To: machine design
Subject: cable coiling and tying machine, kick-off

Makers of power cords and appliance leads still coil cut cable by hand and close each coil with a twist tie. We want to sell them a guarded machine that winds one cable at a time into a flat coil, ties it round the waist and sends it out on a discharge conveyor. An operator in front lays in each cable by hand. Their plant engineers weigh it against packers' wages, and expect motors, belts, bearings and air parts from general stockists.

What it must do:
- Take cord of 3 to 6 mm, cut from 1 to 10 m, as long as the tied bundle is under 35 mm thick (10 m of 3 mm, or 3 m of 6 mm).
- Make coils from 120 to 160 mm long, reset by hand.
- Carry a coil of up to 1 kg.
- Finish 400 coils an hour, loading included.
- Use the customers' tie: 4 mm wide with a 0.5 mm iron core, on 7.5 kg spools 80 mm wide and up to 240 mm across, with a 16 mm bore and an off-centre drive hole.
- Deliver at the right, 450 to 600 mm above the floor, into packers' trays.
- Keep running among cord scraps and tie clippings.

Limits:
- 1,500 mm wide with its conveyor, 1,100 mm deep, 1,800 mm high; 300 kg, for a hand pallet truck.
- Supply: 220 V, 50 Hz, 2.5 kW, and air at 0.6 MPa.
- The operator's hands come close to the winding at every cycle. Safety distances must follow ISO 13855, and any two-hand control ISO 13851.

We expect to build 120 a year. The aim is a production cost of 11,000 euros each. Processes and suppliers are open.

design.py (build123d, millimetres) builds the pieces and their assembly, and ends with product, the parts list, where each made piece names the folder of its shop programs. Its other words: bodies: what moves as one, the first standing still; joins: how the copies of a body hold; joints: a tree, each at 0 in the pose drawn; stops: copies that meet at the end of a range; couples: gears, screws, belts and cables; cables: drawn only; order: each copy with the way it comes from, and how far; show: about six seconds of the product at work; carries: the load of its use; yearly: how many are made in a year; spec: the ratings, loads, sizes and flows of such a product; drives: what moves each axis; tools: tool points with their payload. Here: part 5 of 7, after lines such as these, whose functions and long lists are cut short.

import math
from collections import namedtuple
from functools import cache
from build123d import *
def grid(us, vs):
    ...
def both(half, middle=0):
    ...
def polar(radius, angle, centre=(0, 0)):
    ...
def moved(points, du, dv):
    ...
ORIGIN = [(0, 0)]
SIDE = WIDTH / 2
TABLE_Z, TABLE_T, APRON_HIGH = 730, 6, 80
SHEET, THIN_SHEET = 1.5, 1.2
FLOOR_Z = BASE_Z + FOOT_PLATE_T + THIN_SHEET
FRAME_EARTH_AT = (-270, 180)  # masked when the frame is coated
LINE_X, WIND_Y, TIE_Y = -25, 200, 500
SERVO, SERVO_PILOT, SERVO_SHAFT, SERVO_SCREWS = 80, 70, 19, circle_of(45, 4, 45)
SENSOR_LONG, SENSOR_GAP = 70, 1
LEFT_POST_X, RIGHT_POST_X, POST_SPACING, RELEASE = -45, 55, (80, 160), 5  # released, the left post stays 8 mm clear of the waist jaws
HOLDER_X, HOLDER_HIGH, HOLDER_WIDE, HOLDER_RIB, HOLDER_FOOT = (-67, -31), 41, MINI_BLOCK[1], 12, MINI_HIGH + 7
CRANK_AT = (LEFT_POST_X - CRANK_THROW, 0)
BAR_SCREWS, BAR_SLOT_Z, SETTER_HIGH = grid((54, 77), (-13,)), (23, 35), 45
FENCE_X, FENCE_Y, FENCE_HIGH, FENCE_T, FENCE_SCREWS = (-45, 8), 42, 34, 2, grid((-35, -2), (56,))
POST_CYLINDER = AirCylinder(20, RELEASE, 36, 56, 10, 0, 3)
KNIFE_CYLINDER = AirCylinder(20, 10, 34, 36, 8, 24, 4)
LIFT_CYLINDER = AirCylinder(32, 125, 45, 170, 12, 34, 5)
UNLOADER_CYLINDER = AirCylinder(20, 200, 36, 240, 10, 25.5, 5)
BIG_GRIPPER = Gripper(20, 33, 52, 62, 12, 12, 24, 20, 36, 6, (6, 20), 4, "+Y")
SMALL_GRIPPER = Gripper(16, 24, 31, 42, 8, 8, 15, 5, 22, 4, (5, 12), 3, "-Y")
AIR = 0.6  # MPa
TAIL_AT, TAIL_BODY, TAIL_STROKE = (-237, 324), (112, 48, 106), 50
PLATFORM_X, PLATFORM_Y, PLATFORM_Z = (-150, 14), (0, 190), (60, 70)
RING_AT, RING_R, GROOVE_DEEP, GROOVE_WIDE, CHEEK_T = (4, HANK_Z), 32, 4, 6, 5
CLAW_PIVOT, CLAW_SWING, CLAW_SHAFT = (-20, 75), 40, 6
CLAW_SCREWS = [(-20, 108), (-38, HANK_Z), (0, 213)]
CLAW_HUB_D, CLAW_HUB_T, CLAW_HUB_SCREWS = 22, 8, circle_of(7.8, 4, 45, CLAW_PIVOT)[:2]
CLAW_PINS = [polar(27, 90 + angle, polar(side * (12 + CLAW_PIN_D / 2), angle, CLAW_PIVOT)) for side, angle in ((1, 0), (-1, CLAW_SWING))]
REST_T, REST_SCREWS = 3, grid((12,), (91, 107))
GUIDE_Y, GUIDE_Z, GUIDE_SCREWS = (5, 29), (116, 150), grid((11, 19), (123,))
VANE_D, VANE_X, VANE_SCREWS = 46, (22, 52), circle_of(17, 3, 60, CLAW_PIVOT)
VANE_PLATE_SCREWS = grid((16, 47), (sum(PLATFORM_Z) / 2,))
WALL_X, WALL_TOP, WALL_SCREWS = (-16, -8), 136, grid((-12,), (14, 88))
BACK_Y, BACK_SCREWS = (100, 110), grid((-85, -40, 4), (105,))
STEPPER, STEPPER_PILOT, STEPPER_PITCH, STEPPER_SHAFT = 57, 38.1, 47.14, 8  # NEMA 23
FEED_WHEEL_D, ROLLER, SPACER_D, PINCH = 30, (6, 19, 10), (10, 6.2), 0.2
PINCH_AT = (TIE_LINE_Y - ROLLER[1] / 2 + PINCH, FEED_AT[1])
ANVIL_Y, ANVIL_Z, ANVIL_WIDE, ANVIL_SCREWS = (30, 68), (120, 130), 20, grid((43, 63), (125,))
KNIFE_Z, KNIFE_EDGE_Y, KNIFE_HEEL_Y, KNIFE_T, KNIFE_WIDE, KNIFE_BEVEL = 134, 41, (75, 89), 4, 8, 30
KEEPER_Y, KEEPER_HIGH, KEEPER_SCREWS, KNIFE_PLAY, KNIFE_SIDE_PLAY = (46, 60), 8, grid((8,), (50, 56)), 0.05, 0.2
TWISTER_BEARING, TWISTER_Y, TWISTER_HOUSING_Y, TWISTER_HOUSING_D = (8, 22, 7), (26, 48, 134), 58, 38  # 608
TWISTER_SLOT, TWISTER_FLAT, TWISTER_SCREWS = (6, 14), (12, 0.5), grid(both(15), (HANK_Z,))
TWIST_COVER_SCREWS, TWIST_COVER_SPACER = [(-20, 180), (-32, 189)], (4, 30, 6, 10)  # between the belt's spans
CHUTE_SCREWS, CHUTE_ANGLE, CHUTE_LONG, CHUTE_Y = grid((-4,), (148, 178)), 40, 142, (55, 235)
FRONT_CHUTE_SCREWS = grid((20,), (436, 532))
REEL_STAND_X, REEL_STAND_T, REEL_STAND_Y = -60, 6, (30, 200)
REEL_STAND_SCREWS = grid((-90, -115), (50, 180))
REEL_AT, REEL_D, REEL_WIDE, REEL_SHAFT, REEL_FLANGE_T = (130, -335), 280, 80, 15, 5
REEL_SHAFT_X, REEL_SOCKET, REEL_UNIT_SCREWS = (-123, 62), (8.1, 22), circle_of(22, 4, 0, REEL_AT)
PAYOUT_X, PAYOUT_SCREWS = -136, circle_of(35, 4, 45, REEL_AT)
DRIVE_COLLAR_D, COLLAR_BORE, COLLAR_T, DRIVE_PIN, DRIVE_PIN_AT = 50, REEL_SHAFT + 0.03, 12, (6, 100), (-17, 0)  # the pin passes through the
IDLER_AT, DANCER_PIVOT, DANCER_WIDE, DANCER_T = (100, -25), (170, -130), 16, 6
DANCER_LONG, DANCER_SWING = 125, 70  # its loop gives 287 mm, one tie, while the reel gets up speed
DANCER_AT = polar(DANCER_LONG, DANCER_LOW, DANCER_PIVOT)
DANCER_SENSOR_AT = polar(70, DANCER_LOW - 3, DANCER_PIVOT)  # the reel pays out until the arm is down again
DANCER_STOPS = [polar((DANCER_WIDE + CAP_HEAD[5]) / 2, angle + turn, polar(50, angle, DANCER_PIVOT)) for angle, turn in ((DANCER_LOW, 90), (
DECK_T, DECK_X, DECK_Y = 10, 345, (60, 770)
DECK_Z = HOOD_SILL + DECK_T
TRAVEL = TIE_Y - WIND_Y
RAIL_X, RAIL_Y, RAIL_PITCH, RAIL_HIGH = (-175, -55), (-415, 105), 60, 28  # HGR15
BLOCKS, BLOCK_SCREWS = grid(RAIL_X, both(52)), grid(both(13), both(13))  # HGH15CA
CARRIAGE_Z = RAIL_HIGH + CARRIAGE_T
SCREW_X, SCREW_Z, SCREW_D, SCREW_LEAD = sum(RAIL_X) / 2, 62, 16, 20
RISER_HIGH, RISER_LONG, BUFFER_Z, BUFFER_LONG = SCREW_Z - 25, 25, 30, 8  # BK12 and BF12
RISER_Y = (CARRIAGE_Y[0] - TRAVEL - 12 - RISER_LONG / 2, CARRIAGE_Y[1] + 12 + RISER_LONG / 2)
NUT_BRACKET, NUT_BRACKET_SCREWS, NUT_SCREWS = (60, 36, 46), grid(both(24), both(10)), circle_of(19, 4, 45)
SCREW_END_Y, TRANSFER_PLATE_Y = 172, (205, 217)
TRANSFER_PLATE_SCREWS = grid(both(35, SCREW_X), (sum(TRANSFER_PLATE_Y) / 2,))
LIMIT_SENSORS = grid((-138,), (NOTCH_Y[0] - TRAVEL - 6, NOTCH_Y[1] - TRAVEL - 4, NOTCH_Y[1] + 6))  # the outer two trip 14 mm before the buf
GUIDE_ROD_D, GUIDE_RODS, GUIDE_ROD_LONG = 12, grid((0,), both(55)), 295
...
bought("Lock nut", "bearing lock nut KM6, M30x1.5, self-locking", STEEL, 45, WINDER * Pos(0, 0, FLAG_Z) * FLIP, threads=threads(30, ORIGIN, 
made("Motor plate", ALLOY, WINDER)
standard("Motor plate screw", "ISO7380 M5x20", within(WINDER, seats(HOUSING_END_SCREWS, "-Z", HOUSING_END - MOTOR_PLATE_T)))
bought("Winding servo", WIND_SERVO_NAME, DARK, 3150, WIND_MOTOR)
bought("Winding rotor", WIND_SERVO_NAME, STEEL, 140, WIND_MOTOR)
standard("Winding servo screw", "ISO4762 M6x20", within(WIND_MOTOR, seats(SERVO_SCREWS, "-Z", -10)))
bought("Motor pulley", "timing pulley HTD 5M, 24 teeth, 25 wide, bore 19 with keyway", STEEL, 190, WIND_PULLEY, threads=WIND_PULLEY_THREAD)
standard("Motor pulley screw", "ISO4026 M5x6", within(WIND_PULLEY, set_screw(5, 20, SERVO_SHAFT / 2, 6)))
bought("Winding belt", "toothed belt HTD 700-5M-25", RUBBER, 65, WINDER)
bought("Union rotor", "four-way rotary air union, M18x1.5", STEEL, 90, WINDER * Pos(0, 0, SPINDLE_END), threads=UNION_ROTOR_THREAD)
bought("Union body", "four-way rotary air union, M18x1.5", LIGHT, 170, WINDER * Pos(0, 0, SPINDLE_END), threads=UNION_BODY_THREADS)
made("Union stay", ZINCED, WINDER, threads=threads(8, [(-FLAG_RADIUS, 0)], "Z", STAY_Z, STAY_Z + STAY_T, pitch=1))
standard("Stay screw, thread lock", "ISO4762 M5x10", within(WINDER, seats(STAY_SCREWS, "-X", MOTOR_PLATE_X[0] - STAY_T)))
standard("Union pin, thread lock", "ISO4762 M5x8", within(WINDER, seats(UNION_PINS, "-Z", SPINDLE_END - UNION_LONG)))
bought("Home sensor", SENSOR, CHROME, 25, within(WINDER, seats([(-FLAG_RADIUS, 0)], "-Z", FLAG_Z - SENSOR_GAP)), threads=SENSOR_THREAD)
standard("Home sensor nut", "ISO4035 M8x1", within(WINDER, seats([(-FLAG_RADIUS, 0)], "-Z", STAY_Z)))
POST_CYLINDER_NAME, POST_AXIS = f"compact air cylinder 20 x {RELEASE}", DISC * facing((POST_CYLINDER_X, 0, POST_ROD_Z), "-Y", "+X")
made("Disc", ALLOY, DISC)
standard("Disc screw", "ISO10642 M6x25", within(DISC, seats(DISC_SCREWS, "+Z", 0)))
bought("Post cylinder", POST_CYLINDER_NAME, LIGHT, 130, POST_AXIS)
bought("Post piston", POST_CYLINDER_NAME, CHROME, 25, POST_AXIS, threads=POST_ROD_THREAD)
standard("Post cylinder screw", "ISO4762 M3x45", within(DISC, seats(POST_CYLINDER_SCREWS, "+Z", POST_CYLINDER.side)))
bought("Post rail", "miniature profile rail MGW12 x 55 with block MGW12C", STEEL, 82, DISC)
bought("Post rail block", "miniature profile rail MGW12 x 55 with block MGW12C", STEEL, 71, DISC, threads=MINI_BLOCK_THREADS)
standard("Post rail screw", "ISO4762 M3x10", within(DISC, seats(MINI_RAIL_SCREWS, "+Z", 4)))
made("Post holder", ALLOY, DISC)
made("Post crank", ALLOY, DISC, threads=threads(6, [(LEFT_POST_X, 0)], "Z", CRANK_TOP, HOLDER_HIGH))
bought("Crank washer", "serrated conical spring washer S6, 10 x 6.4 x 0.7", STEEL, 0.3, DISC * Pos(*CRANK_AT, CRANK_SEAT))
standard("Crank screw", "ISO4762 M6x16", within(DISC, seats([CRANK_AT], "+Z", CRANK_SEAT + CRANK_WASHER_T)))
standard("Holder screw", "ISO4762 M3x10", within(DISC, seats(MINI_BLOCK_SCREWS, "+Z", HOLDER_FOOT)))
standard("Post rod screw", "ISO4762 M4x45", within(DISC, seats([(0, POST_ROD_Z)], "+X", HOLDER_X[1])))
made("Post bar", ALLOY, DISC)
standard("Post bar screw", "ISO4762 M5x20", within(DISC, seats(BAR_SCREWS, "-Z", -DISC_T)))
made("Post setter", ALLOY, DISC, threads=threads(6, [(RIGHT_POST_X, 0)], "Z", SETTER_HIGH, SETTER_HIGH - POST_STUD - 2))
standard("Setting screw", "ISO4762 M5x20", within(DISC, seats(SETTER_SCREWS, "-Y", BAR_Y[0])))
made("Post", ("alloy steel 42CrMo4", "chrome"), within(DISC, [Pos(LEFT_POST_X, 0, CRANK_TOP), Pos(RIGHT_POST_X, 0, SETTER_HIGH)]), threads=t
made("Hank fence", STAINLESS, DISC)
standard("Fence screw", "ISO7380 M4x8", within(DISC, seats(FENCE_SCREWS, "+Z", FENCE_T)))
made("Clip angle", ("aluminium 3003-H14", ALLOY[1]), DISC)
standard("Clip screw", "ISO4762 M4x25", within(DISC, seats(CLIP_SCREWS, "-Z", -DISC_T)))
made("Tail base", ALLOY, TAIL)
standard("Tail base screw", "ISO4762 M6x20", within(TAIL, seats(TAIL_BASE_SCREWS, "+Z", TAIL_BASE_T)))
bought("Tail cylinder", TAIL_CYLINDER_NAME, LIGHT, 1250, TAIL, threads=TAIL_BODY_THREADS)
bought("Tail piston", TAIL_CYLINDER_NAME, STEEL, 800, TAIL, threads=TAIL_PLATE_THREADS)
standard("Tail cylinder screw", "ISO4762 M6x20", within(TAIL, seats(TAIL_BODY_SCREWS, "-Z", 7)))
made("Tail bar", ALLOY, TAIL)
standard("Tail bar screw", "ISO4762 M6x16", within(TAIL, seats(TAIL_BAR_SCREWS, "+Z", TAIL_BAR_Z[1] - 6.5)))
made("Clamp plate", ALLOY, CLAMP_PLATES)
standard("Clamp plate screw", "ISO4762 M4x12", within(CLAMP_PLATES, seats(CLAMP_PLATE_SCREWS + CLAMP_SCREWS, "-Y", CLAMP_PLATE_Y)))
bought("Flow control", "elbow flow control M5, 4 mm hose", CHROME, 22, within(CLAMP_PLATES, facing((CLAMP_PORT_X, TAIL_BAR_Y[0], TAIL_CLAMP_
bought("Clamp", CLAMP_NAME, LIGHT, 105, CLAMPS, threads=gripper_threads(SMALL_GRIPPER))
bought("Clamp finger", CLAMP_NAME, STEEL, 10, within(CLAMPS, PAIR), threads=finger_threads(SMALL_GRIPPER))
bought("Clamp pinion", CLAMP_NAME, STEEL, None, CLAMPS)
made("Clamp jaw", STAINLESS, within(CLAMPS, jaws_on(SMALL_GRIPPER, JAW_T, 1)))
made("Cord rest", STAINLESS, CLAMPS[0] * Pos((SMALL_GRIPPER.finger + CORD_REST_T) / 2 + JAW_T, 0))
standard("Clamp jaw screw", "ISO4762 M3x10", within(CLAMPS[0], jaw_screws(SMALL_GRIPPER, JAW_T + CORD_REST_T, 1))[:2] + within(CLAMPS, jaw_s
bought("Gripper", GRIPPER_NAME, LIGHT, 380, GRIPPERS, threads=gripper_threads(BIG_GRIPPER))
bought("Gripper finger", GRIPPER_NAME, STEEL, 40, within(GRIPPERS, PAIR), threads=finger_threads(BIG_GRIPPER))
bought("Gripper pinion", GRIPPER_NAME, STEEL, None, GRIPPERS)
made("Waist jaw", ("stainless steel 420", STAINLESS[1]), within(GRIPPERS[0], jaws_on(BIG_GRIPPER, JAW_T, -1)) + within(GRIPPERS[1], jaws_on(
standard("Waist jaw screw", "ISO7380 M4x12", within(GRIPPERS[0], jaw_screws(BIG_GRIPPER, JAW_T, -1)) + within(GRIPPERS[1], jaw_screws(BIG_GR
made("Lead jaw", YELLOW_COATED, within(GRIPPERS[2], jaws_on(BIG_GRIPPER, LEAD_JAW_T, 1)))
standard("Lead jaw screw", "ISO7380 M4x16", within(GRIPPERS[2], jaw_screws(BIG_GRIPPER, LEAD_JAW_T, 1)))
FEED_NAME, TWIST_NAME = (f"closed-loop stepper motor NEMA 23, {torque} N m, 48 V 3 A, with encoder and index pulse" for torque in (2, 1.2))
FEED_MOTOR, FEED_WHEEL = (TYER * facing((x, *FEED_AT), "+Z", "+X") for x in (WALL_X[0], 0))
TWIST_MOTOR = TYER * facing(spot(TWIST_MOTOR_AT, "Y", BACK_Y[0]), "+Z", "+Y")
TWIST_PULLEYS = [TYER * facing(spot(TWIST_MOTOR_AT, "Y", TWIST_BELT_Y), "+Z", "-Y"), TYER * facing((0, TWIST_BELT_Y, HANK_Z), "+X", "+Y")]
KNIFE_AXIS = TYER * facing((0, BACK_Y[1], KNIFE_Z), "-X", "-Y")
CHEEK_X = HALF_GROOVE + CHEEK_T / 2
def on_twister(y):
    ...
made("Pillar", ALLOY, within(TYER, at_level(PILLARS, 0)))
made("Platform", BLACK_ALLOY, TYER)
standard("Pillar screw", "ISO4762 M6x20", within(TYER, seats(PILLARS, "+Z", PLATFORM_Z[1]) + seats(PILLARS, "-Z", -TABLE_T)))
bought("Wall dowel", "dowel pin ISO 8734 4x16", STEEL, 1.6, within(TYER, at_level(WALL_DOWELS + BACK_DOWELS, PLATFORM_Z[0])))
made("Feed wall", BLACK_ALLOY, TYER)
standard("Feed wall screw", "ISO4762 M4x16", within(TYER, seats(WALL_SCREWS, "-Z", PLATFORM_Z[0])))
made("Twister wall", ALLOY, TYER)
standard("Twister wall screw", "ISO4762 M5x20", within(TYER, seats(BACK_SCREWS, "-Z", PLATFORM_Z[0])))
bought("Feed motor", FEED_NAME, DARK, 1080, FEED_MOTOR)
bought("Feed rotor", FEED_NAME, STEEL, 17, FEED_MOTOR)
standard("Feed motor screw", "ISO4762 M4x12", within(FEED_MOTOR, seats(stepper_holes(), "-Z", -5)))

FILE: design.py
bought("Feed wheel", "rubber drive wheel 30 x 8, bore 8", LIGHT, 12, FEED_WHEEL, threads=FEED_WHEEL_THREAD)
bought("Feed tyre", "rubber drive wheel 30 x 8, bore 8", RUBBER, 4, FEED_WHEEL)
standard("Feed wheel screw", "ISO4026 M4x6", within(FEED_WHEEL, set_screw(4, -8.5, STEPPER_SHAFT / 2 - 0.5, 6)))
ROLLERS = [TYER * facing((-ROLLER[2] / 2, *PINCH_AT), "+Y", "+X"), REEL_STAND * facing((REEL_STAND_X + IDLER_SPACER, *IDLER_AT), "+Y", "+X"), REEL_STAND * facing((DANCER_X[1] + DANCER_SPACER, *DANCER_AT), "+Y", "+X")]
bought("Roller inner ring", "ball-bearing roller 6 x 19 x 10", STEEL, 4, ROLLERS[0])
bought("Roller outer ring", "ball-bearing roller 6 x 19 x 10", STEEL, 13, ROLLERS[0])
bought("Guide roller hub", "grooved ball-bearing guide roller 6 x 28 x 10", STEEL, 4, ROLLERS[1:])
bought("Guide roller", "grooved ball-bearing guide roller 6 x 28 x 10", STEEL, 20, ROLLERS[1:])
made("Pinch spacer", STAINLESS, ROLLERS[0] * FLIP)
standard("Pinch screw", "ISO4762 M6x20", ROLLERS[0] * Pos(0, 0, ROLLER[2]))
made("Anvil", TOOL_STEEL, TYER)
standard("Anvil screw", "ISO4762 M3x25", within(TYER, seats(ANVIL_SCREWS, "+X", ANVIL_X[1])))
made("Knife", TOOL_STEEL, TYER)
made("Knife keeper", ("phosphor bronze", "bronze"), TYER)
standard("Keeper screw", "ISO4762 M3x16", within(TYER, seats(KEEPER_SCREWS, "+Z", ANVIL_Z[1] + KEEPER_HIGH)))
bought("Knife joint", "floating joint for a piston rod, M4, 0.5 mm off centre", STEEL, 10, within(TYER, seats([(0, KNIFE_Z)], "+Y", KNIFE_HEEL_Y[1])), threads=KNIFE_JOINT_THREADS)
bought("Knife cylinder", "compact air cylinder 20 x 10 with reed switches", LIGHT, 90, KNIFE_AXIS)
bought("Knife piston", "compact air cylinder 20 x 10 with reed switches", CHROME, 20, KNIFE_AXIS, threads=KNIFE_ROD_THREAD)
standard("Knife cylinder screw", "ISO4762 M4x45", within(TYER, seats(KNIFE_CYLINDER_SCREWS, "+Y", BACK_Y[1] + KNIFE_CYLINDER.length)))
made("Guide core", STAINLESS, TYER)
made("Guide cheek", STAINLESS, within(TYER, [Pos(x, 0) for x in both(CHEEK_X)]))
standard("Guide screw", "ISO4762 M4x25", within(TYER, seats(GUIDE_SCREWS, "+X", HALF_GROOVE + CHEEK_T)))
made("Hank rest", STAINLESS, TYER)
standard("Rest screw", "ISO7380 M4x10", within(TYER, seats(REST_SCREWS, "-X", WALL_X[0] - REST_T)))
made("Vane plate", BLACK_ALLOY, TYER)
bought("Claw stop", "stop pin 10 x 17 with rubber sleeve, M6 stud", RUBBER, 8, within(TYER, seats(CLAW_PINS, "-X", PLATFORM_X[1])), threads=CLAW_PIN_THREAD)
standard("Vane plate screw", "ISO4762 M5x16", within(TYER, seats(VANE_PLATE_SCREWS, "+X", VANE_X[0])))
bought("Claw actuator", "vane air rotary actuator size 20, 0.8 N m, with reed switches", DARK, 165, TYER, threads=VANE_THREADS)
bought("Claw shaft", "vane air rotary actuator size 20, 0.8 N m, with reed switches", STEEL, 10, TYER * facing((VANE_X[0], *CLAW_PIVOT), "-Z", "-X"))
standard("Actuator screw", "ISO7380 M4x16", within(TYER, seats(VANE_SCREWS, "-X", PLATFORM_X[1])))
made("Claw core", ALLOY, TYER)
made("Claw cheek", YELLOW_ALLOY, TYER * Pos(CHEEK_X, 0))
made("Tapped claw cheek", YELLOW_ALLOY, TYER * Pos(-CHEEK_X, 0))
standard("Claw screw", "ISO7380 M4x16", within(TYER, seats(CLAW_SCREWS, "+X", HALF_GROOVE + CHEEK_T)))
standard("Claw set screw", "ISO4026 M3x8", within(TYER, seats([(0, CLAW_PIVOT[0])], "-Z", CLAW_PIVOT[1] - CLAW_SHAFT / 2 + 0.5 - 8)))
bought("Claw hub", "slit clamping hub 22 x 8, bore 6, two M3 holes", LIGHT, 7, TYER, threads=CLAW_HUB_THREADS)
standard("Claw hub screw", "ISO4762 M3x12", within(TYER, seats(CLAW_HUB_SCREWS, "-X", -HALF_GROOVE)))
standard("Claw clamp screw", "ISO4762 M3x10", within(TYER, seats(CLAW_CLAMP_SCREW, "-Y", CLAW_CLAMP_SEAT)))
made("Twister housing", ALLOY, on_twister(TWISTER_HOUSING_Y))
standard("Twister housing screw", "ISO7380 M4x16", within(TYER, seats(TWISTER_SCREWS, "+Y", BACK_Y[1])))
made("Twister", STAINLESS, on_twister(TWISTER_Y[0]))
for name in ("Twister inner ring", "Twister outer ring"):
    standard(name, "BEARING 608", [on_twister(y) for y in (TWISTER_HOUSING_Y, BACK_Y[0] - TWISTER_BEARING[2])])
made("Twister spacer", STAINLESS, on_twister(BACK_Y[0]))
bought("Twist motor", TWIST_NAME, DARK, 720, TWIST_MOTOR, threads=threads(4, stepper_holes(), "Z", 0, -5))
bought("Twist rotor", TWIST_NAME, STEEL, 17, TWIST_MOTOR)
standard("Twist motor screw", "ISO7380 M4x16", within(TWIST_MOTOR, seats(stepper_holes(), "+Z", BACK_Y[1] - BACK_Y[0])))
bought("Twist pulley", "timing pulley HTD 3M, 20 teeth, 9 wide, bore 8", LIGHT, 10, TWIST_PULLEYS, threads=TWIST_PULLEY_THREAD)
standard("Twist pulley screw", "ISO4026 M3x4", within(TWIST_PULLEYS, set_screw(3, 10, STEPPER_SHAFT / 2 - 0.5, 4)))
bought("Twist belt", "toothed belt HTD 234-3M-9", RUBBER, 6, TYER)
bought("Twist cover spacer", "hex spacer M4 x 30, male and female", STEEL, 9, within(TYER, seats(TWIST_COVER_SCREWS, "+Y", BACK_Y[1])), threads=spacer_threads(*TWIST_COVER_SPACER))
made("Twist cover", STAINLESS, TYER)
standard("Twist cover screw", "ISO7380 M4x8", within(TYER, seats(TWIST_COVER_SCREWS, "+Y", TWIST_COVER_Y)))
made("Chute", STAINLESS, TYER)
standard("Chute screw", "ISO7380 M4x8", within(TYER, seats(CHUTE_SCREWS, "+Z", PLATFORM_Z[1] + SHEET)) + seats(FRONT_CHUTE_SCREWS, "+Z", TABLE_Z + SHEET))
made("Front chute", STAINLESS, Pos(0, 0, TABLE_Z))


# ---- Reel stand
def on_reel(x, way="+X"):
    return REEL_STAND * facing((x, *REEL_AT), "+Y", way)


PAYOUT_NAME, REEL_UNIT_NAME = "AC geared motor 6 W, 220 V, 1:50, 60 frame", "flanged housing with two sealed ball bearings, bore 15"
COLLARS = [on_reel(-REEL_WIDE / 2 - REEL_FLANGE_T, "-X"), on_reel(REEL_WIDE / 2 + REEL_FLANGE_T)]
made("Reel stand", ZINCED, REEL_STAND, threads=threads(8, [DANCER_SENSOR_AT], "X", STAND_BACK_X, REEL_STAND_X, pitch=1))
standard("Reel stand screw", "ISO4762 M6x12", within(TYER, seats(REEL_STAND_SCREWS, "+Z", 0)))
bought("Reel bearing unit", REEL_UNIT_NAME, STEEL, 220, on_reel(STAND_BACK_X, "-X"))
bought("Reel inner rings", REEL_UNIT_NAME, STEEL, 30, on_reel(STAND_BACK_X, "-X"))
standard("Reel unit screw", "ISO4762 M4x12", within(REEL_STAND, seats(REEL_UNIT_SCREWS, "-X", STAND_BACK_X - 6)))
made("Reel shaft", SHAFT_STEEL, on_reel(REEL_SHAFT_X[0]))
standard("Reel shaft screw", "ISO4026 M4x4", within(on_reel(REEL_SHAFT_X[0]), set_screw(4, 9, 3.5, 4)))
made("Reel flange", ("acrylic", "clear"), [on_reel(-REEL_WIDE / 2, "-X"), on_reel(REEL_WIDE / 2)])
bought("Tie spool", "spool of iron-cored twist tie, 4 mm", ("PVC", "#222222 plastic"), 7500, on_reel(0), prop=True)
made("Drive collar", ZINCED, COLLARS[0])
bought("Drive pin", "dowel pin ISO 8734 6x100", STEEL, 22, COLLARS[0] * Pos(*DRIVE_PIN_AT, COLLAR_T) * FLIP)
bought("Reel collar", "shaft collar 15 x 30 x 12", STEEL, 50, COLLARS[1], threads=COLLAR_THREAD)
standard("Collar screw", "ISO4026 M5x6", within(COLLARS, set_screw(5, COLLAR_T / 2, REEL_SHAFT / 2, 6)))
bought("Payout spacer", "hex spacer M4 x 70, male and female", STEEL, 28, within(REEL_STAND, seats(PAYOUT_SCREWS, "-X", STAND_BACK_X)), threads=spacer_threads(*PAYOUT_SPACER))
bought("Payout motor", PAYOUT_NAME, ("aluminium", "#8d9194 paint"), 1080, on_reel(PAYOUT_X))
bought("Payout rotor", PAYOUT_NAME, STEEL, 20, on_reel(PAYOUT_X))
standard("Payout screw", "ISO4762 M4x50", within(REEL_STAND, seats(PAYOUT_SCREWS, "-X", PAYOUT_X - 40)))
made("Idler spacer", STAINLESS, ROLLERS[1] * FLIP)
standard("Idler screw", "ISO4762 M6x70", ROLLERS[1] * Pos(0, 0, ROLLER[2]))
made("Dancer arm", ZINCED, REEL_STAND)
bought("Dancer pivot", "shoulder screw 8 x 7, M6", STEEL, 11, within(REEL_STAND, seats([DANCER_PIVOT], "+X", REEL_STAND_X)), threads=PIVOT_THREAD)
standard("Dancer stop", "ISO4762 M5x8", within(REEL_STAND, seats(DANCER_STOPS, "+X", REEL_STAND_X)))
made("Dancer spacer", STAINLESS, ROLLERS[2] * FLIP)
standard("Dancer screw", "ISO4762 M6x65", ROLLERS[2] * Pos(0, 0, ROLLER[2]))
bought("Dancer sensor", SENSOR, CHROME, 25, within(REEL_STAND, seats([DANCER_SENSOR_AT], "-X", REEL_STAND_X - 0.5)), threads=SENSOR_THREAD)
standard("Dancer sensor nut", "ISO4035 M8x1", within(REEL_STAND, seats([DANCER_SENSOR_AT], "-X", STAND_BACK_X)))

# ---- Transfer
TRANSFER_SERVO_NAME = "AC servo motor 750 W, 220 V, 2.4 N m, 3000 rpm, 80 flange, with 17-bit encoder"
RAIL_NAME, BALL_SCREW_NAME, LIFT_NAME = "profile rail HGR15 x 520 with two blocks HGH15CA", "ball screw 16 x 20 with flanged nut", "compact air cylinder 32 x 125, long rod, with air cushions, reed switches and pilot check valve"
SCREW_AXIS = TRANSFER * Pos(SCREW_X, 0, SCREW_Z)
RISERS = within(TRANSFER, [Pos(SCREW_X, RISER_Y[0]), Pos(SCREW_X, RISER_Y[1]) * Rot(0, 0, 180)])
TRANSFER_MOTOR = SCREW_AXIS * facing((0, TRANSFER_PLATE_Y[1], 0), "+X", "-Y")
LIFT_AXIS = TRANSFER * facing((0, 0, CARRIAGE_Z), "+X", "-Z")
made("Deck", ALLOY, Pos(0, 0, DECK_Z), threads=threads(8, moved(LIMIT_SENSORS, LINE_X, TIE_Y), "Z", 0, -DECK_T, pitch=1))
standard("Deck screw", "ISO4762 M5x20", seats(DECK_SCREWS, "+Z", DECK_Z))
bought("Transfer rail", RAIL_NAME, STEEL, 720, within(TRANSFER, [Pos(x, 0) for x in RAIL_X]))
bought("Transfer rail block", RAIL_NAME, STEEL, 180, within(TRANSFER, at_level(BLOCKS, 0)), threads=BLOCK_THREADS)
standard("Rail screw", "ISO4762 M4x20", within(TRANSFER, seats(RAIL_SCREWS, "+Z", 10)))
made("Carriage", ALLOY, TRANSFER)
standard("Carriage screw", "ISO4762 M4x16", within(TRANSFER, seats(CARRIAGE_SCREWS, "+Z", CARRIAGE_Z)))
made("Nut bracket", ALLOY, SCREW_AXIS)
standard("Nut bracket screw", "ISO4762 M5x55", within(TRANSFER, seats(moved(NUT_BRACKET_SCREWS, SCREW_X, 0), "+Z", CARRIAGE_Z + NUT_BRACKET[2])))
bought("Ball nut", BALL_SCREW_NAME, STEEL, 230, SCREW_AXIS)
bought("Ball screw", BALL_SCREW_NAME, STEEL, 820, SCREW_AXIS * facing((0, 0, 0), "+X", "+Y"))
standard("Ball nut screw", "ISO4762 M5x20", within(SCREW_AXIS, seats(NUT_SCREWS, "-Y", -NUT_BRACKET[1] / 2 - 10)))
made("Riser", ALLOY, RISERS)
bought("Buffer", "rubber buffer 13 x 8, M4 stud", RUBBER, 3, within(RISERS, seats([(0, BUFFER_Z)], "+Y", RISER_LONG / 2)), threads=BUFFER_THREAD)
bought("Floating support", "floating bearing support BF12", ("steel", "blackened steel"), 300, SCREW_AXIS * Pos(0, RISER_Y[0]))
bought("Floating support ring", "floating bearing support BF12", STEEL, 8, SCREW_AXIS * Pos(0, RISER_Y[0]))
bought("Fixed support", "fixed bearing support BK12 with lock nut", ("steel", "blackened steel"), 380, SCREW_AXIS * Pos(0, RISER_Y[1]))
bought("Fixed support rings", "fixed bearing support BK12 with lock nut", STEEL, 60, SCREW_AXIS * Pos(0, RISER_Y[1]))
standard("Support screw", "ISO4762 M6x80", within(TRANSFER, seats(SUPPORT_SCREWS, "+Z", SCREW_Z + 8)))
bought("Coupling", "bellows coupling with clamping hubs, bores 10 and 19", LIGHT, 110, SCREW_AXIS * facing((0, SCREW_END_Y, 0), "+Z", "+Y"), threads=COUPLING_THREADS)

standard("Coupling screw", "ISO4762 M4x12", within(PLACES["Coupling"], seats(COUPLING_SCREWS, "+X", 5)))
made("Transfer motor plate", ALLOY, TRANSFER)
standard("Transfer plate screw", "ISO4762 M6x20", within(TRANSFER, seats(TRANSFER_PLATE_SCREWS, "-Z", -DECK_T)))
bought("Transfer servo", TRANSFER_SERVO_NAME, DARK, 2600, TRANSFER_MOTOR)
bought("Transfer rotor", TRANSFER_SERVO_NAME, STEEL, 120, TRANSFER_MOTOR)
standard("Transfer servo screw", "ISO4762 M6x20", within(TRANSFER_MOTOR, seats(SERVO_SCREWS, "-Z", -10)))
bought("Limit sensor", SENSOR, CHROME, 25, within(TRANSFER, seats(LIMIT_SENSORS, "-Z", RAIL_HIGH - SENSOR_GAP)), threads=SENSOR_THREAD)
standard("Limit sensor nut", "ISO4035 M8x1", within(TRANSFER, seats(LIMIT_SENSORS, "+Z", 0)))
bought("Lift cylinder", LIFT_NAME, LIGHT, 620, LIFT_AXIS, threads=foot_threads(LIFT_CYLINDER))
bought("Lift piston", LIFT_NAME, CHROME, 240, LIFT_AXIS, threads=LIFT_ROD_THREAD)
standard("Lift cylinder screw", "ISO4762 M5x20", within(TRANSFER, seats(corner_holes(LIFT_CYLINDER), "-Z", RAIL_HIGH)))
BUSHINGS = within(TRANSFER, at_level(GUIDE_RODS, CARRIAGE_Z)) + [UNLOADER * Pos(*UNLOADER_GUIDE_AT, OUTRIGGER_Z)]
bought("Ball bushing", "flanged linear ball bushing LMF12LUU", STEEL, 125, BUSHINGS)
standard("Bushing screw", "ISO4762 M4x16", within(BUSHINGS, seats(BUSH_SCREWS, "+Z", 6)))

# ---- Head
bought("Guide rod", "hardened ground shaft 12 x 295, one end tapped M6", CHROME, 260, within(HEAD, at_level(GUIDE_RODS, HEAD_T)), threads=GUIDE_ROD_THREAD)
made("Gripper bar", ALLOY, HEAD)
made("Hose tube", (SECTION[0], BLACK_ALLOY[1]), HEAD * Pos(*HOSE_AT))
standard("Hose tube screw", "ISO4026 M4x6", within(HEAD, seats([(HOSE_AT[0], HEAD_T / 2)], "+Y", HOSE_AT[1] + HOSE_TUBE_D / 2 + 6)))
standard("Rod screw", "ISO4762 M6x20", within(HEAD, seats(ORIGIN + GUIDE_RODS, "-Z", 0)))
made("Gripper spacer", ALLOY, HEAD)
standard("Gripper screw", "ISO4762 M6x20", within(HEAD, seats(WAIST_SCREWS, "+Z", HEAD_T)))
standard("Lead gripper screw", "ISO4762 M6x30", within(HEAD, seats(LEAD_SCREWS, "+Z", HEAD_T)))
bought("Air manifold", "air distributor block, two lines of three ports", ("aluminium", "#8f908c aluminium"), 190, HEAD, threads=MANIFOLD_THREADS)
standard("Manifold screw", "ISO4762 M4x12", within(HEAD, seats(MANIFOLD_SCREWS, "+Z", HEAD_T - 4.5)))

# ---- Unloader
RODLESS_NAME, UNLOADER_NAME, SLIDE_NAME = "guided rodless air cylinder 20 x 200 with air cushions and reed switches", "compact air cylinder 20 x 200, long rod, with air cushions, reed switches and pilot check valve", "air cylinder 16 x 75 with slide table"
UNLOADER_AXIS = UNLOADER * facing((*UNLOADER_ROD_AT, OUTRIGGER_Z), "+X", "-Z")
bought("Rodless cylinder", RODLESS_NAME, LIGHT, 950, UNLOADER)
bought("Rodless slider", RODLESS_NAME, LIGHT, 280, UNLOADER, threads=SLIDER_THREADS)
standard("Rodless screw", "ISO4762 M5x40", within(UNLOADER, seats(RODLESS_SCREWS, "+Z", 33)))
made("Outrigger", ALLOY, UNLOADER)
standard("Outrigger screw", "ISO4762 M5x16", within(UNLOADER, seats(SLIDER_SCREWS, "+Z", OUTRIGGER_Z)))
bought("Unloader cylinder", UNLOADER_NAME, LIGHT, 520, UNLOADER_AXIS, threads=foot_threads(UNLOADER_CYLINDER))
bought("Unloader piston", UNLOADER_NAME, CHROME, 210, UNLOADER_AXIS, threads=UNLOADER_ROD_THREAD)
standard("Unloader cylinder screw", "ISO4762 M5x20", within(UNLOADER, seats(moved(corner_holes(UNLOADER_CYLINDER), *UNLOADER_ROD_AT), "-Z", RODLESS_HIGH)))
bought("Unloader guide rod", "hardened ground shaft 12 x 375, one end tapped M6", CHROME, 330, UNLOADER * Pos(*UNLOADER_GUIDE_AT, HANGER_Z + HANGER_T), threads=GUIDE_ROD_THREAD)
made("Hanger", ALLOY, UNLOADER)
standard("Hanger screw", "ISO4762 M6x20", within(UNLOADER, seats([UNLOADER_ROD_AT, UNLOADER_GUIDE_AT], "-Z", HANGER_Z)))
bought("Slide body", SLIDE_NAME, DARK, 450, UNLOADER, threads=SLIDE_THREADS)
bought("Slide table", SLIDE_NAME, ("aluminium", "#3a3b3c paint"), 190, UNLOADER)
standard("Slide screw", "ISO4762 M5x16", within(UNLOADER, seats(HANGER_SCREWS, "+Z", HANGER_Z + HANGER_T)))
made("Pad stem", STAINLESS, UNLOADER)
standard("Stem screw", "ISO7380 M4x12", within(UNLOADER, seats(STEM_SCREWS, "-X", STEM_X[0])))
made("Pad", ("acetal (POM)", "#ecebe4 plastic"), UNLOADER)
standard("Pad screw", "ISO7380 M4x40", within(UNLOADER, seats(PAD_SCREWS, "+X", PAD_X[1])))

# ---- Conveyor
FAR_SIDE = Pos(0, CONVEYOR_WIDE) * FLIP
FLANKS, TAIL_END = within(CONVEYOR, [HERE, FAR_SIDE]), Pos(-CONVEYOR_LONG, 0) * Rot(0, 180, 0)
ENDS = FLANKS + within(FLANKS, TAIL_END)
DRUMS = [CONVEYOR * facing((x, 0, 0), "+Z", "+Y") for x in (0, -CONVEYOR_LONG)]
BELT_MOTOR_NAME = "AC geared motor 60 W, 220 V, 1:25, 90 frame, with tachometer"
BELT_MOTOR = Pos(spot(BELT_MOTOR_AT, "Y", ARM_Y[1])) * Rot(0, -BELT_MOTOR_TURN, 0) * facing((0, 0, 0), "+Z", "-Y")
BELT_PULLEYS = [BELT_MOTOR * Pos(0, 0, -BELT_DRIVE_Y) * FLIP, DRUMS[0] * Pos(0, 0, BELT_DRIVE_Y)]


def on_flanks(points, out):
    return within(CONVEYOR, seats(points, "-Y", -out) + seats(points, "+Y", CONVEYOR_WIDE + out))


made("Conveyor beam", SECTION, within(CONVEYOR, [HERE, Pos(0, CONVEYOR_WIDE - BEAM[0])]))
made("Conveyor bed", ("galvanised steel DX51D", "zinc steel"), CONVEYOR)
bought("Bed rivet nut", RIVET_NUT_NAME, ZINC_PLATED, 2, on_flanks(BED_SCREWS, -BEAM[0]), threads=RIVET_NUT_THREADS[5])
standard("Bed screw", "ISO7380 M5x30", on_flanks(BED_SCREWS, 0))
made("End plate", ALLOY, ENDS)
standard("End plate screw", "ISO7380 M6x25", within(ENDS, seats(END_SCREWS, "-Y", -END_PLATE_T)))
for name in ("Drum inner ring", "Drum outer ring"):
    standard(name, "BEARING 6002", within(ENDS, seats(ORIGIN, "-Y", 0)))
bought("Drive roller", "crowned conveyor drive roller 76 x 332, journals 15", STEEL, 2200, DRUMS[0])
bought("Tail roller", "crowned conveyor roller 76 x 332, journals 15", STEEL, 2100, DRUMS[1])
bought("Conveyor belt", "endless PVC-coated fabric conveyor belt 330 x 2 x 1720", ("fabric", "#1f5a36 plastic"), 1300, CONVEYOR)
made("Jack block", STAINLESS, FLANKS)
standard("Jack block screw", "ISO4762 M5x20", within(FLANKS, seats(JACK_SCREWS, "-Y", -END_PLATE_T)))
standard("Jack screw", "ISO7380 M6x60", within(FLANKS, seats(grid((-END_PLATE_T / 2,), JACK_Z), "-X", END_PLATE_X[0] - 60)))
made("Belt fence", STAINLESS, CONVEYOR)
standard("Belt fence screw", "ISO4762 M5x10", within(CONVEYOR, seats(FENCE_RAIL_SCREWS, "+Y", CONVEYOR_WIDE + FENCE_T)))
made("Stand plate", ZINCED, HERE)
standard("Stand plate screw", "ISO4762 M5x16", seats(STAND_PLATE_SCREWS, "+X", STAND_START))
made("Stand beam", SECTION, [Pos(0, y, STAND_Z) for y in STAND_Y])
standard("Stand beam screw", "ISO10642 M8x20", seats(grid(STAND_Y, (STAND_Z,)), "-X", SIDE))
made("Stand cross beam", SECTION, Pos(STAND_CROSS_X, 0, STAND_Z))
made("Stand leg", SECTION, at_level(grid((STAND_LEG_X,), STAND_Y), 0), threads=threads(8, ORIGIN, "Z", STAND_FOOT, STAND_FOOT + PROFILE_THREAD))
standard("Stand screw", "ISO4762 M8x55", seats([(STAND_CROSS_X, STAND_Z)], "-Y", CONVEYOR_AT[1]) + seats([(STAND_CROSS_X, STAND_Z)], "+Y", CONVEYOR_AT[1] + CONVEYOR_WIDE) + seats(grid((STAND_LEG_X,), STAND_Y), "+Z", STAND_Z + PROFILE / 2))
bought("Stand foot", "levelling foot 66, M8 stem", STEEL, 130, at_level(grid((STAND_LEG_X,), STAND_Y), 0), threads=STAND_FOOT_THREAD)
standard("Stand foot nut", "ISO4032 M8", seats(grid((STAND_LEG_X,), STAND_Y), "-Z", STAND_FOOT))
made("Conveyor leg", ALLOY, [Pos(0, CONVEYOR_AT[1] - LEG_PLATE_T), Pos(0, CONVEYOR_AT[1] + CONVEYOR_WIDE)])
standard("Leg screw", "ISO7380 M6x25", on_flanks(LEG_PLATE_SCREWS, LEG_PLATE_T))
standard("Leg foot screw", "ISO4762 M6x40", seats(LEG_FOOT_SCREWS, "-Y", CONVEYOR_AT[1] - LEG_PLATE_T) + seats(LEG_FOOT_SCREWS, "+Y", CONVEYOR_AT[1] + CONVEYOR_WIDE + LEG_PLATE_T))
made("Motor arm", ("aluminium 6061-T6", WHITE), HERE)
standard("Arm screw", "ISO4762 M6x40", seats(ARM_SCREWS, "-Y", ARM_Y[0]))
bought("Belt motor", BELT_MOTOR_NAME, DARK, 3900, BELT_MOTOR, threads=BELT_MOTOR_THREADS)
bought("Belt rotor", BELT_MOTOR_NAME, STEEL, 85, BELT_MOTOR)
standard("Belt motor screw", "ISO7380 M6x20", seats(BELT_MOTOR_SCREWS, "-Y", ARM_Y[0]))
bought("Belt pulley", "timing pulley HTD 5M, 28 teeth, 15 wide, bore 15", LIGHT, 80, BELT_PULLEYS, threads=BELT_PULLEY_THREAD)
standard("Belt pulley screw", "ISO4026 M5x6", within(BELT_PULLEYS, set_screw(5, 14, DRUM_BEARING[0] / 2 - 1, 6)))
bought("Drive belt", "toothed belt HTD 585-5M-15", RUBBER, 33, HERE)
made("Belt guard", PAINTED, HERE)
made("Guard tab", PAINTED, [facing(spot(beside_guard(run, 0), "Y", ARM_Y[0]), *(spot(polar(1, GUARD_BACK_ANGLE + turn), "Y", 0) for turn in (0, 90))) for run in GUARD_TAB_RUNS])
standard("Guard screw", "ISO7380 M4x8", within(GUARD_SEATS, Pos(0, 0, SHEET)) + seats(GUARD_TAB_SCREWS, "-Y", ARM_Y[0] - SHEET))
made("Control box", PAINTED, HERE)
standard("Control box screw", "ISO7380 M4x8", seats(CONTROL_SCREWS, "-X", CONTROL_X[0] - 2 * SHEET) + seats(TERMINAL_COVER_SCREWS, "+Y", TERMINAL_COVER_Y))
made("Terminal cover", PAINTED, HERE)
bought("Terminal cover spacer", "hex spacer M4 x 60, male and female", STEEL, 18, seats(TERMINAL_COVER_SCREWS, "+Y", ARM_Y[1]), threads=spacer_threads(*TERMINAL_COVER_SPACER))
for name, stuff, grams in (("Speed controller", ("ABS", "#b5c0cb plastic"), 250), ("Speed dial", BLACK, 6), ("Belt switch", BLACK, 4)):
    bought(name, "panel speed controller for a 60 W AC motor, 220 V", stuff, grams, Pos(spot(CONTROLLER_AT, "Y", GUARD_Y)))


# ---- Electrics and air
def on_backplate(points):
    return [facing(spot(p, "Y", BACKPLATE_FACE), "+X", "-Y") for p in points]


def behind_backplate(points):
    return [facing(spot(p, "Y", BACKPLATE_Y), "-X", "+Y") for p in points]


RAILS = on_backplate(DIN_RAILS) + at_level([HOOD_RAIL_AT], DECK_Z)
AIR_UNIT, = behind_backplate([AIR_UNIT_AT])
MANIFOLDS = behind_backplate([VALVES_AT]) + [Pos(*HOOD_VALVES_AT, DECK_Z) * Rot(0, 0, 180)]
BOARDS = on_backplate([BOARD_AT]) + [Pos(*HOOD_BOARD_AT, DECK_Z) * Rot(0, 0, 180)]
made("Backplate", ("galvanised steel DX51D", "zinc steel"), HERE)
bought("Backplate rivet nut", SMALL_RIVET_NUT_NAME, ZINC_PLATED, 1.3, on_backplate(DEVICE_SCREWS) + behind_backplate(AIR_SCREWS), threads=RIVET_NUT_THREADS[4])
standard("Backplate screw", "ISO4762 M5x12", seats(BACKPLATE_SCREWS, "-Y", BACKPLATE_FACE))
EARTHS = on_backplate([EARTH_AT]) + [facing(spot(BOX_EARTH_AT, "X", CONTROL_X[0] - SHEET), "-Y", "+X"), Pos(*FRAME_EARTH_AT, FLOOR_Z), facing(spot(COVER_EARTH_AT, "Y", TERMINAL_COVER_Y - SHEET), "-X", "-Y")]
bought("Earth lock washer", "serrated lock washer DIN 6798 A 5.3", ZINC_PLATED, 0.3, EARTHS)
bought("Earth lug", "crimp ring terminal 5.3, for 2.5 mm2", BRASS, 1, within(EARTHS, Pos(0, 0, LUG_T)))
standard("Earth screw", "ISO4762 M5x10", within(EARTHS, Pos(0, 0, 2 * LUG_T)))
standard("Earth nut", "ISO4032 M5", [earth * Pos(0, 0, -t) * FLIP for earth, t in zip(EARTHS, (BACKPLATE_T, SHEET, THIN_SHEET, SHEET))])
bought("Winding drive", "servo drive 1000 W, 220 V, 5.5 A, with braking resistor, safe torque off, safe stop 2 and safely limited speed", BLACK, 1500, on_backplate(SERVO_DRIVES[1:]))
bought("Transfer drive", "servo drive 750 W, 220 V, 4.5 A, with braking resistor, safe torque off, safe stop 2 and safely limited speed", BLACK, 1400, on_backplate(SERVO_DRIVES[:1]))
bought("Stepper drive", "closed-loop stepper drive, 48 V, 5 A peak, with enable input, index and alarm outputs", BLACK, 280, on_backplate(STEPPER_DRIVES))
standard("Drive screw", "ISO4762 M4x12", seats(DRIVE_SCREWS, "-Y", BACKPLATE_FACE - 3))
bought("DIN rail", "mounting rail 35 x 7.5 x 200", ZINC_PLATED, 70, RAILS)
standard("DIN rail screw", "ISO7380 M4x10", within(RAILS, at_level(DIN_RAIL_SCREWS, 1)))
for name, what, stuff, grams in (
        ("PLC", "PLC 24 V 20 W, 36 inputs, 24 sourcing transistor outputs, four pulse axes", GREY, 650),
        ("Breaker", "main circuit breaker, two poles, 230 V C16", ("ABS", "#e8e8e4 plastic"), 220),
        ("Contactor", "contactor 25 A, 24 V coil with suppressor", GREY, 380),
        ("Safety relay", "configurable safety relay 24 V with two-hand control, 20 inputs and 8 safe outputs on two tiers", ("ABS", "#eeb01c plastic"), 280),
        ("Terminal strip", "terminal strip, eight ways, 32 A, with fuses and earth", GREY, 120),
        ("Control supply", "power supply 230 V to 24 V 5 A", LIGHT, 600),
        ("Stepper supply", "power supply 230 V to 48 V 5 A", LIGHT, 1000),
        ("Payout relay", "relay 24 V coil, two contacts 230 V 5 A, on socket", BLACK, 90)):
    bought(name, what, stuff, grams, RAILS[RAIL_DEVICES[name][1]] * Pos(RAIL_DEVICES[name][2], 0))
bought("Hood terminals", "terminal strip, 24 ways, two tiers, 24 A", GREY, 260, RAILS[3])
bought("Wire duct", "slotted wiring duct 30 x 40 x 560", ("PVC", GREY[1]), 130, on_backplate([DUCT_AT]))
standard("Duct screw", "ISO7380 M4x10", within(on_backplate([DUCT_AT]), at_level(DUCT_SCREWS, 1.5)))
bought("Valve manifold", "manifold with six 5/2 solenoid valves, 24 V 2.5 W each, and exhaust throttles", LIGHT, 1100, MANIFOLDS)
standard("Valve screw", "ISO4762 M4x30", within(MANIFOLDS, at_level(VALVE_SCREWS, 22)))
bought("Air unit", "filter regulator G1/4 with gauge, automatic drain, pressure switch and 24 V soft-start dump valve", LIGHT, 560, AIR_UNIT)
standard("Air unit screw", "ISO4762 M4x12", within(AIR_UNIT, at_level(AIR_UNIT_SCREWS, 3)))
made("Valve board", ("FR4", "#1c6b3a plastic"), within(BOARDS, Pos(0, 0, BOARD_OVER)))
bought("Board spacer", "hex spacer M3 x 10, male and female", BRASS, 2, within(BOARDS, at_level(BOARD_SCREWS, 0)), threads=spacer_threads(*BOARD_SPACER))
standard("Spacer nut", "ISO4032 M3", seats(each([BOARD_AT], BOARD_SCREWS), "+Y", BACKPLATE_Y))
standard("Board screw", "ISO7380 M3x6", within(BOARDS, at_level(BOARD_SCREWS, BOARD_OVER + BOARD_T)))


# ======== What moves, and what holds


def copies(*names):
    """Every copy of each piece named; a copy's own name stands for itself."""
    return [copy for name in names for copy in ([f"{name}-{k + 1}" for k in range(len(PLACES[name]))] if name in PLACES else [name])]


def share(k, of, *names):
    """The k-th of so many equal shares of each piece's copies."""
    return [copy for name in names for each_share in [len(PLACES[name]) // of] for copy in copies(name)[k * each_share:(k + 1) * each_share]]


def place_of(copy):
    name, number = copy.rsplit("-", 1)
    return PLACES[name][int(number) - 1]


def numbers(vector):
    return [round(v, 4) + 0 for v in vector]


def point(frame, *at):
    return numbers((frame * Pos(*at)).position)


def heading(frame, way):
    return numbers((frame * Pos(way_of(way))).position - frame.position)


BODIES, JOINTS, STOPS_AT, COUPLES, DRIVES, JOINS = {"frame": []}, [], [], [], [], []


def joint(name, kind, on, frame, way, carried, travel=None, **more):
    """A joint through the frame's origin; the body that it moves takes its name."""
    BODIES[name] = copies(*carried)
    JOINTS.append({"name": name, "type": kind, "on": on, "moves": name, "at": point(frame, 0, 0, 0), "axis": heading(frame, way), **({"range": list(travel)} if travel else {}), **more})


def stop(name, at, first, second):
    STOPS_AT.append({"joint": name, "at": at, "between": [first, second]})


def driven(name, fixed, moving, rated, peak, speed, **more):
    DRIVES.append({"joint": name, "by": [fixed, moving], "rated": rated, "peak": peak, "speed": speed, **more})


def air_slide(name, on, frame, way, carried, travel, case, piston, bore, rod, speed, **more):
    """Rated on the rod's side, less the seals' friction."""
    joint(name, "slide", on, frame, way, [piston, *carried], travel, **more)
    driven(name, case, piston, round(0.9 * AIR * math.pi * (bore ** 2 - rod ** 2) / 4), round(AIR * math.pi * bore ** 2 / 4), speed)
    for end in travel:
        stop(name, end, piston, case)


def belted(follows, drive, follower, driver, belt):
    COUPLES.append({"follows": follows, "drive": drive, "between": [follower, driver], "belt": belt})


def joined(how, first, *others):
    JOINS.extend([a, b, how] for a in copies(first) for b in copies(*others))


def paired(how, first, second):
    JOINS.extend([a, b, how] for a, b in zip(copies(first), copies(second)))


# ---- Doors: a hand swings them, and the magnet in each switch keeps its door shut
DOORS = {"front left door": ["Left door-1"], "front right door": ["Right door-1"], "rear right door": ["Left door-2"], "rear left door": ["Right door-2"],
         "right guard door": ["Left guard door-1", *share(0, 2, "Door window", "Door window screw", "Door window nut")],
         "left guard door": ["Right guard door-1", *share(1, 2, "Door window", "Door window screw", "Door window nut")]}
for k, (name, leaf) in enumerate(DOORS.items()):
    joint(name, "hinge", "frame", HINGES[2 * k], "+Z", leaf + share(k, 6, "Door leaf", "Door screw", "Door nut", "Handle"), (0, 180), holds_by="hand")
    stop(name, 0, leaf[0], f"Guard switch-{k + 1}")
    stop(name, 180, f"Door leaf-{2 * k + 1}", f"Frame leaf-{2 * k + 1}")
    joined("snap", f"Handle-{k + 1}", leaf[0])

# ---- Turntable
joint("winding", "hinge", "frame", DISC, "+Z", ["Disc", "Disc screw", "Spindle", "Spindle sleeve", "Spindle inner ring", "Spindle key", "Spindle pulley", "Home flag", "Lock nut", "Union rotor", "Post cylinder",
                                              "Post cylinder screw", "Post rail", "Post rail screw", "Post bar", "Post bar screw", "Hank fence", "Fence screw", "Clip angle", "Clip screw", "Clamp-1"])
joint("winding motor", "hinge", "frame", WIND_PULLEY, "+Z", ["Winding rotor", "Motor pulley", "Motor pulley screw"])
belted("winding motor", "winding", "Motor pulley-1", "Spindle pulley-1", "Winding belt-1")
driven("winding", "Winding servo-1", "Winding rotor-1", 12, 36, 3600)
air_slide("post release", "winding", POST_AXIS, "+Z", ["Post rail block", "Post holder", "Holder screw", "Post rod screw", "Crank screw"], (0, RELEASE), "Post cylinder-1", "Post piston-1", POST_CYLINDER.bore, POST_CYLINDER.rod, 100)
joint("post crank", "hinge", "post release", DISC * Pos(*CRANK_AT, HOLDER_HIGH), "+Z", ["Post crank", "Crank washer", "Post-1"], holds_by=["Crank screw-1", "Crank washer-1"])
joint("post setting", "slide", "winding", DISC * Pos(RIGHT_POST_X, 0, SETTER_HIGH), "+X", ["Post setter", "Setting screw", "Post-2"], SETTING, holds_by=["Setting screw-1", "Post bar-1"])
for end, screw in zip(SETTING, ("Setting screw-1", "Setting screw-3")):
    stop("post setting", end, screw, "Post bar-1")

# ---- Tail fixture: two clamps on a lift, 110 mm in front of the hank's line. The plain hank does not reach them
air_slide("tail lift", "frame", TAIL * Pos(0, 0, TAIL_TOP), "+Z", ["Tail bar", "Tail bar screw", "Clamp plate", "Clamp plate screw", "Flow control", "Clamp-2", "Clamp-3"], (0, TAIL_STROKE), "Tail cylinder-1", "Tail piston-1", 32, 12, 300)

# ---- Transfer and head
joint("transfer", "slide", "frame", SCREW_AXIS, "+Y", ["Carriage", "Transfer rail block", "Carriage screw", "Nut bracket", "Nut bracket screw", "Ball nut", "Ball nut screw", "Lift cylinder", "Lift cylinder screw",
                                                     *share(0, 3, "Ball bushing", "Bushing screw"), *share(1, 3, "Ball bushing", "Bushing screw")], (-TRAVEL, 0))
joint("transfer screw", "hinge", "frame", SCREW_AXIS, "+Y", ["Ball screw", "Floating support ring", "Fixed support rings", "Coupling", "Coupling screw", "Transfer rotor"])
COUPLES.append({"follows": "transfer screw", "drive": "transfer", "ratio": -360 / SCREW_LEAD, "between": ["Ball screw-1", "Ball nut-1"], "unit": True})
driven("transfer", "Transfer servo-1", "Transfer rotor-1", 680, 2000, 1000)
air_slide("lift", "transfer", HEAD, "+Z", ["Guide rod", "Gripper bar", "Hose tube", "Hose tube screw", "Rod screw", "Gripper spacer", "Gripper screw", "Lead gripper screw", "Air manifold", "Manifold screw", "Gripper"],
          (0, LIFT_CYLINDER.stroke), "Lift cylinder-1", "Lift piston-1", LIFT_CYLINDER.bore, LIFT_CYLINDER.rod, 500)


def fingers(name, on, case, size, first, second, newtons):
    """Both fingers of a gripper, each listed with what it carries; they close by the stroke."""
    for body, way, carried in ((name, "-Y", first), (name + " mate", "+Y", second)):
        joint(body, "slide", on, place_of(case) * Pos(0, 0, size.long + size.guide), way, carried, (0, size.stroke))
        stop(body, 0, carried[0], case)
        stop(body, size.stroke, first[0], second[0])
    pinion, pitch = case.replace("-", " pinion-"), math.pi * pinion_d(size) / 360
    joint(name + " pinion", "hinge", on, place_of(case) * Pos(0, 0, size.long), "-Z", [pinion])
    COUPLES.append({"follows": name + " pinion", "drive": name, "ratio": 1 / pitch, "between": [pinion, first[0]], "unit": True})
    COUPLES.append({"follows": name + " mate", "drive": name + " pinion", "ratio": pitch, "between": [second[0], pinion], "unit": True})
    driven(name, case, first[0], newtons, round(1.2 * newtons), 160)


CLAMP_FINGERS = [share(k, 6, "Clamp finger", "Clamp jaw", "Clamp jaw screw") for k in range(6)]
CLAMP_FINGERS[0].insert(2, "Cord rest-1")
GRIPPER_FINGERS = [[f"Gripper finger-{k + 1}", *(share(k, 4, "Waist jaw", "Waist jaw screw") if k < 4 else share(k - 4, 2, "Lead jaw", "Lead jaw screw"))] for k in range(6)]
for k, (name, on) in enumerate((("clip", "winding"), ("outer tail clamp", "tail lift"), ("inner tail clamp", "tail lift"))):
    fingers(name, on, f"Clamp-{k + 1}", SMALL_GRIPPER, *CLAMP_FINGERS[2 * k:2 * k + 2], 50)
for k, name in enumerate(("left grip", "right grip", "lead grip")):
    fingers(name, "lift", f"Gripper-{k + 1}", BIG_GRIPPER, *GRIPPER_FINGERS[2 * k:2 * k + 2], 75)

# ---- Tyer
joint("claw", "hinge", "frame", TYER * Pos(0, *CLAW_PIVOT), "+X", ["Claw shaft", "Claw core", "Claw cheek", "Tapped claw cheek", "Claw screw", "Claw set screw", "Claw hub", "Claw hub screw", "Claw clamp screw"], (0, CLAW_SWING))
driven("claw", "Claw actuator-1", "Claw shaft-1", 0.7, 0.8, 400)
for end, pin in zip((0, CLAW_SWING), ("Claw stop-1", "Claw stop-2")):
    stop("claw", end, "Claw core-1", pin)
joint("feed", "hinge", "frame", FEED_WHEEL, "-Z", ["Feed rotor", "Feed wheel", "Feed tyre", "Feed wheel screw"])
driven("feed", "Feed motor-1", "Feed rotor-1", 1.2, 2, 3600)
joint("pinch roller", "hinge", "frame", ROLLERS[0], "+Z", ["Roller outer ring-1"])
COUPLES.append({"follows": "pinch roller", "drive": "feed", "between": ["Roller outer ring-1", "Feed tyre-1"], "friction": True})
air_slide("knife", "frame", KNIFE_AXIS, "+Z", ["Knife", "Knife joint"], (0, KNIFE_CYLINDER.stroke), "Knife cylinder-1", "Knife piston-1", KNIFE_CYLINDER.bore, KNIFE_CYLINDER.rod, 300)
joint("twister", "hinge", "frame", on_twister(TWISTER_Y[0]), "+Z", ["Twister", "Twister inner ring", "Twister spacer", "Twist pulley-2", "Twist pulley screw-2"])
joint("twist motor", "hinge", "frame", TWIST_MOTOR, "+Z", ["Twist rotor", "Twist pulley-1", "Twist pulley screw-1"])
belted("twist motor", "twister", "Twist pulley-1", "Twist pulley-2", "Twist belt-1")
driven("twister", "Twist motor-1", "Twist rotor-1", 0.7, 1.1, 5400)
joint("reel", "hinge", "frame", on_reel(0), "+Z", ["Reel shaft", "Reel shaft screw", "Reel inner rings", "Reel flange", "Tie spool", "Drive collar", "Drive pin", "Reel collar", "Collar screw", "Payout rotor"])
driven("reel", "Payout motor-1", "Payout rotor-1", 1.6, 2, 150)
joint("idler", "hinge", "frame", ROLLERS[1], "+Z", ["Guide roller-1"])
joint("dancer", "hinge", "frame", REEL_STAND * Pos(0, *DANCER_PIVOT), "-X", ["Dancer arm", "Dancer spacer", "Dancer screw", "Guide roller hub-2"], (0, DANCER_SWING), holds_by="load")
for end, screw in ((0, "Dancer stop-1"), (DANCER_SWING, "Dancer stop-2")):
    stop("dancer", end, "Dancer arm-1", screw)
joint("dancer roller", "hinge", "dancer", ROLLERS[2], "+Z", ["Guide roller-2"])

# ---- Unloader: it reaches into the tyer once the head has gone back to the winder
air_slide("traverse", "frame", UNLOADER * Pos(0, RODLESS_Y, RODLESS_HIGH), "+X", ["Outrigger", "Outrigger screw", "Unloader cylinder", "Unloader cylinder screw", *share(2, 3, "Ball bushing", "Bushing screw")],
          UNLOADER_TRAVERSE, "Rodless cylinder-1", "Rodless slider-1", 20, 0, 500, after={"transfer": -TRAVEL})
air_slide("unloader lift", "traverse", UNLOADER_AXIS, "-Z", ["Unloader guide rod", "Hanger", "Hanger screw", "Slide body", "Slide screw", "Pad stem", "Stem screw", "Pad", "Pad screw"],
          UNLOADER_LIFT, "Unloader cylinder-1", "Unloader piston-1", UNLOADER_CYLINDER.bore, UNLOADER_CYLINDER.rod, 500)
air_slide("unloader clamp", "unloader lift", UNLOADER * Pos(*SLIDE_ROD_AT, SLIDE_FOOT_Z), "+Z", [], UNLOADER_CLAMP, "Slide body-1", "Slide table-1", 16, 8, 300)

# ---- Conveyor
joint("conveyor", "hinge", "frame", DRUMS[0], "+Z", ["Drive roller", *share(0, 2, "Drum inner ring"), "Belt pulley-2", "Belt pulley screw-2"])
joint("conveyor motor", "hinge", "frame", BELT_MOTOR, "-Z", ["Belt rotor", "Belt pulley-1", "Belt pulley screw-1"])
joint("tail roller", "hinge", "frame", DRUMS[1], "+Z", ["Tail roller", *share(1, 2, "Drum inner ring")])
belted("conveyor motor", "conveyor", "Belt pulley-1", "Belt pulley-2", "Drive belt-1")
belted("tail roller", "conveyor", "Tail roller-1", "Drive roller-1", "Conveyor belt-1")
driven("conveyor", "Belt motor-1", "Belt rotor-1", 8, 10, 310)

# ---- Joins. The frame is MIG welded with 2 mm fillets, its panels stitched in from inside; the skirt is TIG welded
for side, name in enumerate(("Left", "Right")):
    base, leg, post_name, panel = (f"{name} {part}-1" for part in ("base rail", "leg", "rear post", "panel"))
    front_rail, rear_rail = (("Table rail-1", "Table rail-1"), ("Short table rail-1", "Gate bar-1"))[side]
    upright, brace, guard, hood_side, sill = (f"{part}-{side + 1}" for part in ("Upright", "Brace", "Side guard", "Hood side", "Hood side rail"))
    lintel, hood_posts = f"Hood side rail-{side + 3}", (f"Hood post-{side + 1}", f"Hood post-{4 - side}")
    joined("weld", base, "Sill", f"Foot plate-{side + 1}", f"Foot plate-{4 - side}", "Floor", "Floor rail", leg, post_name, panel)
    joined("weld", leg, "Sill-1", "Front apron", front_rail, panel)
    joined("weld", post_name, "Sill-2", "Rear apron", rear_rail, "Hood rear rail", sill, panel, guard)
    joined("weld", front_rail, "Table cross rail", upright, panel, guard)
    joined("weld", upright, brace, sill, guard)
    joined("weld", sill, brace, "Hood front rail", "Hood rear rail", "Deck rail", *hood_posts, hood_side, guard)
    joined("weld", lintel, "Roof front rail", "Roof rear rail", *hood_posts, hood_side)
    joined("weld", hood_posts[0], "Hood front rail", "Roof front rail", "Hood front", hood_side)
    joined("weld", hood_posts[1], "Hood rear rail", "Roof rear rail", hood_side)
    joined("weld", f"Sill-{side + 1}", "Floor", *share(side, 2, "Foot plate"))
joined("weld", "Panel post", "Floor rail", "Table cross rail")
joined("weld", "Gate bar", "Short table rail", "Side guard-2")
joined("weld", "Hood front", "Hood front rail", "Roof front rail")
joined("weld", "Skirt", "Skirt flange", "Skirt rim")
joined("weld", "Belt guard", "Guard tab")
joined("glue", "Ledge strip", "Table")  # acrylic transfer tape
joined("glue", "Screen glass", "Screen")
joined("press", "Speed controller", "Speed dial", "Belt switch")
joined("snap", "Floor", "Grommet-2")
joined("snap", "Hood front", "Screen", "Grommet-1")
joined("snap", "Control box", "Speed controller")
joined("snap", "Front apron", "Apron grommet")
joined("snap", "Table", "Table grommet", "Ledge grommet")

joined("snap", "Left rear post", *share(0, 2, "Post grommet"))
joined("snap", "Right rear post", *share(1, 2, "Post grommet"))
joined("crimp", "Conveyor bed", "Bed rivet nut")
joined("crimp", "Backplate", "Backplate rivet nut")
for nut, (host, _) in zip(copies("Rivet nut", "Cover rivet nut"), RIVET_NUTS + COVER_RIVET_NUTS):
    joined("crimp", host, nut)
for name, (_, rail, _) in RAIL_DEVICES.items():
    joined("snap", name, f"DIN rail-{rail + 1}")
joined("snap", "Hood terminals", "DIN rail-4")
joined("press", "Spindle", "Spindle inner ring", "Spindle key")
joined("press", "Spindle housing", "Spindle outer ring-1")
joined("press", "Twister", "Twister inner ring")
joined("press", "Twister housing", "Twister outer ring")
joined("press", "Reel shaft", "Reel inner rings")
joined("press", "Ball screw", "Floating support ring", "Fixed support rings")  # push fits, held by the supports' own circlip and lock nut
joined("clamp", "Coupling", "Ball screw", "Transfer rotor")
joined("clamp", "Claw hub", "Claw shaft")
joined("press", "Platform", "Wall dowel")
joined("press", "Drive collar", "Drive pin")
paired("press", "End plate", "Drum outer ring")
for k, name in enumerate(("Drive roller", "Tail roller")):
    joined("press", name, *share(k, 2, "Drum inner ring"))


# ======== Order of assembly. Every set screw, both posts and every screw on a moving piece, but for those that set the posts, get medium thread lock


def way_in(*moves):
    """Straight moves, from the place outward."""
    return {"path": [numbers(way_of(way) * far) for way, far in moves]} if moves[1:] else {"from": numbers(way_of(moves[0][0])), "travel": moves[0][1]}


def put(way, travel, *names, then=()):
    """One step for each name, or each list of copies."""
    return [{"put": copies(name) if isinstance(name, str) else copies(*name), **way_in((way, travel), *then)} for name in names]

def fit(*names, travel=None, way="+Z"):
    """Each copy comes along its own axis; a screw from a little further than it is long."""
    steps = []
    for name in names:
        ways = {}
        for copy in copies(name) if isinstance(name, str) else copies(*name):
            ways.setdefault(tuple(heading(place_of(copy), way)), []).append(copy)
        size = PIECES[copy.rsplit("-", 1)[0]].get("bought", "").split("x")
        steps += [{"put": these, "from": list(along), "travel": travel or (int(size[1]) + 3 if len(size) > 1 else 15)} for along, these in ways.items()]
    return steps


def one_by_one(way, travel, *names):
    return put(way, travel, *copies(*names))


def first(*names):
    return [{"put": copies(*names)}]


def wound(name):
    return [{"put": copies(name), "in_place": "wound"}]


def group(name, moves, *steps):
    """Built aside, then brought in."""
    return [{"group": name, "steps": sum(steps, [])}, {"put": ["@" + name], **way_in(*moves)}]


def gripper_steps(case, pair):
    """A bought gripper gets its jaws."""
    return first(case, case.replace("-", " pinion-"), pair[0][0], pair[1][0]) + fit([pair[0][1], pair[1][1]], *pair[0][2:-2], travel=30) + fit(pair[0][-2:] + pair[1][-2:])
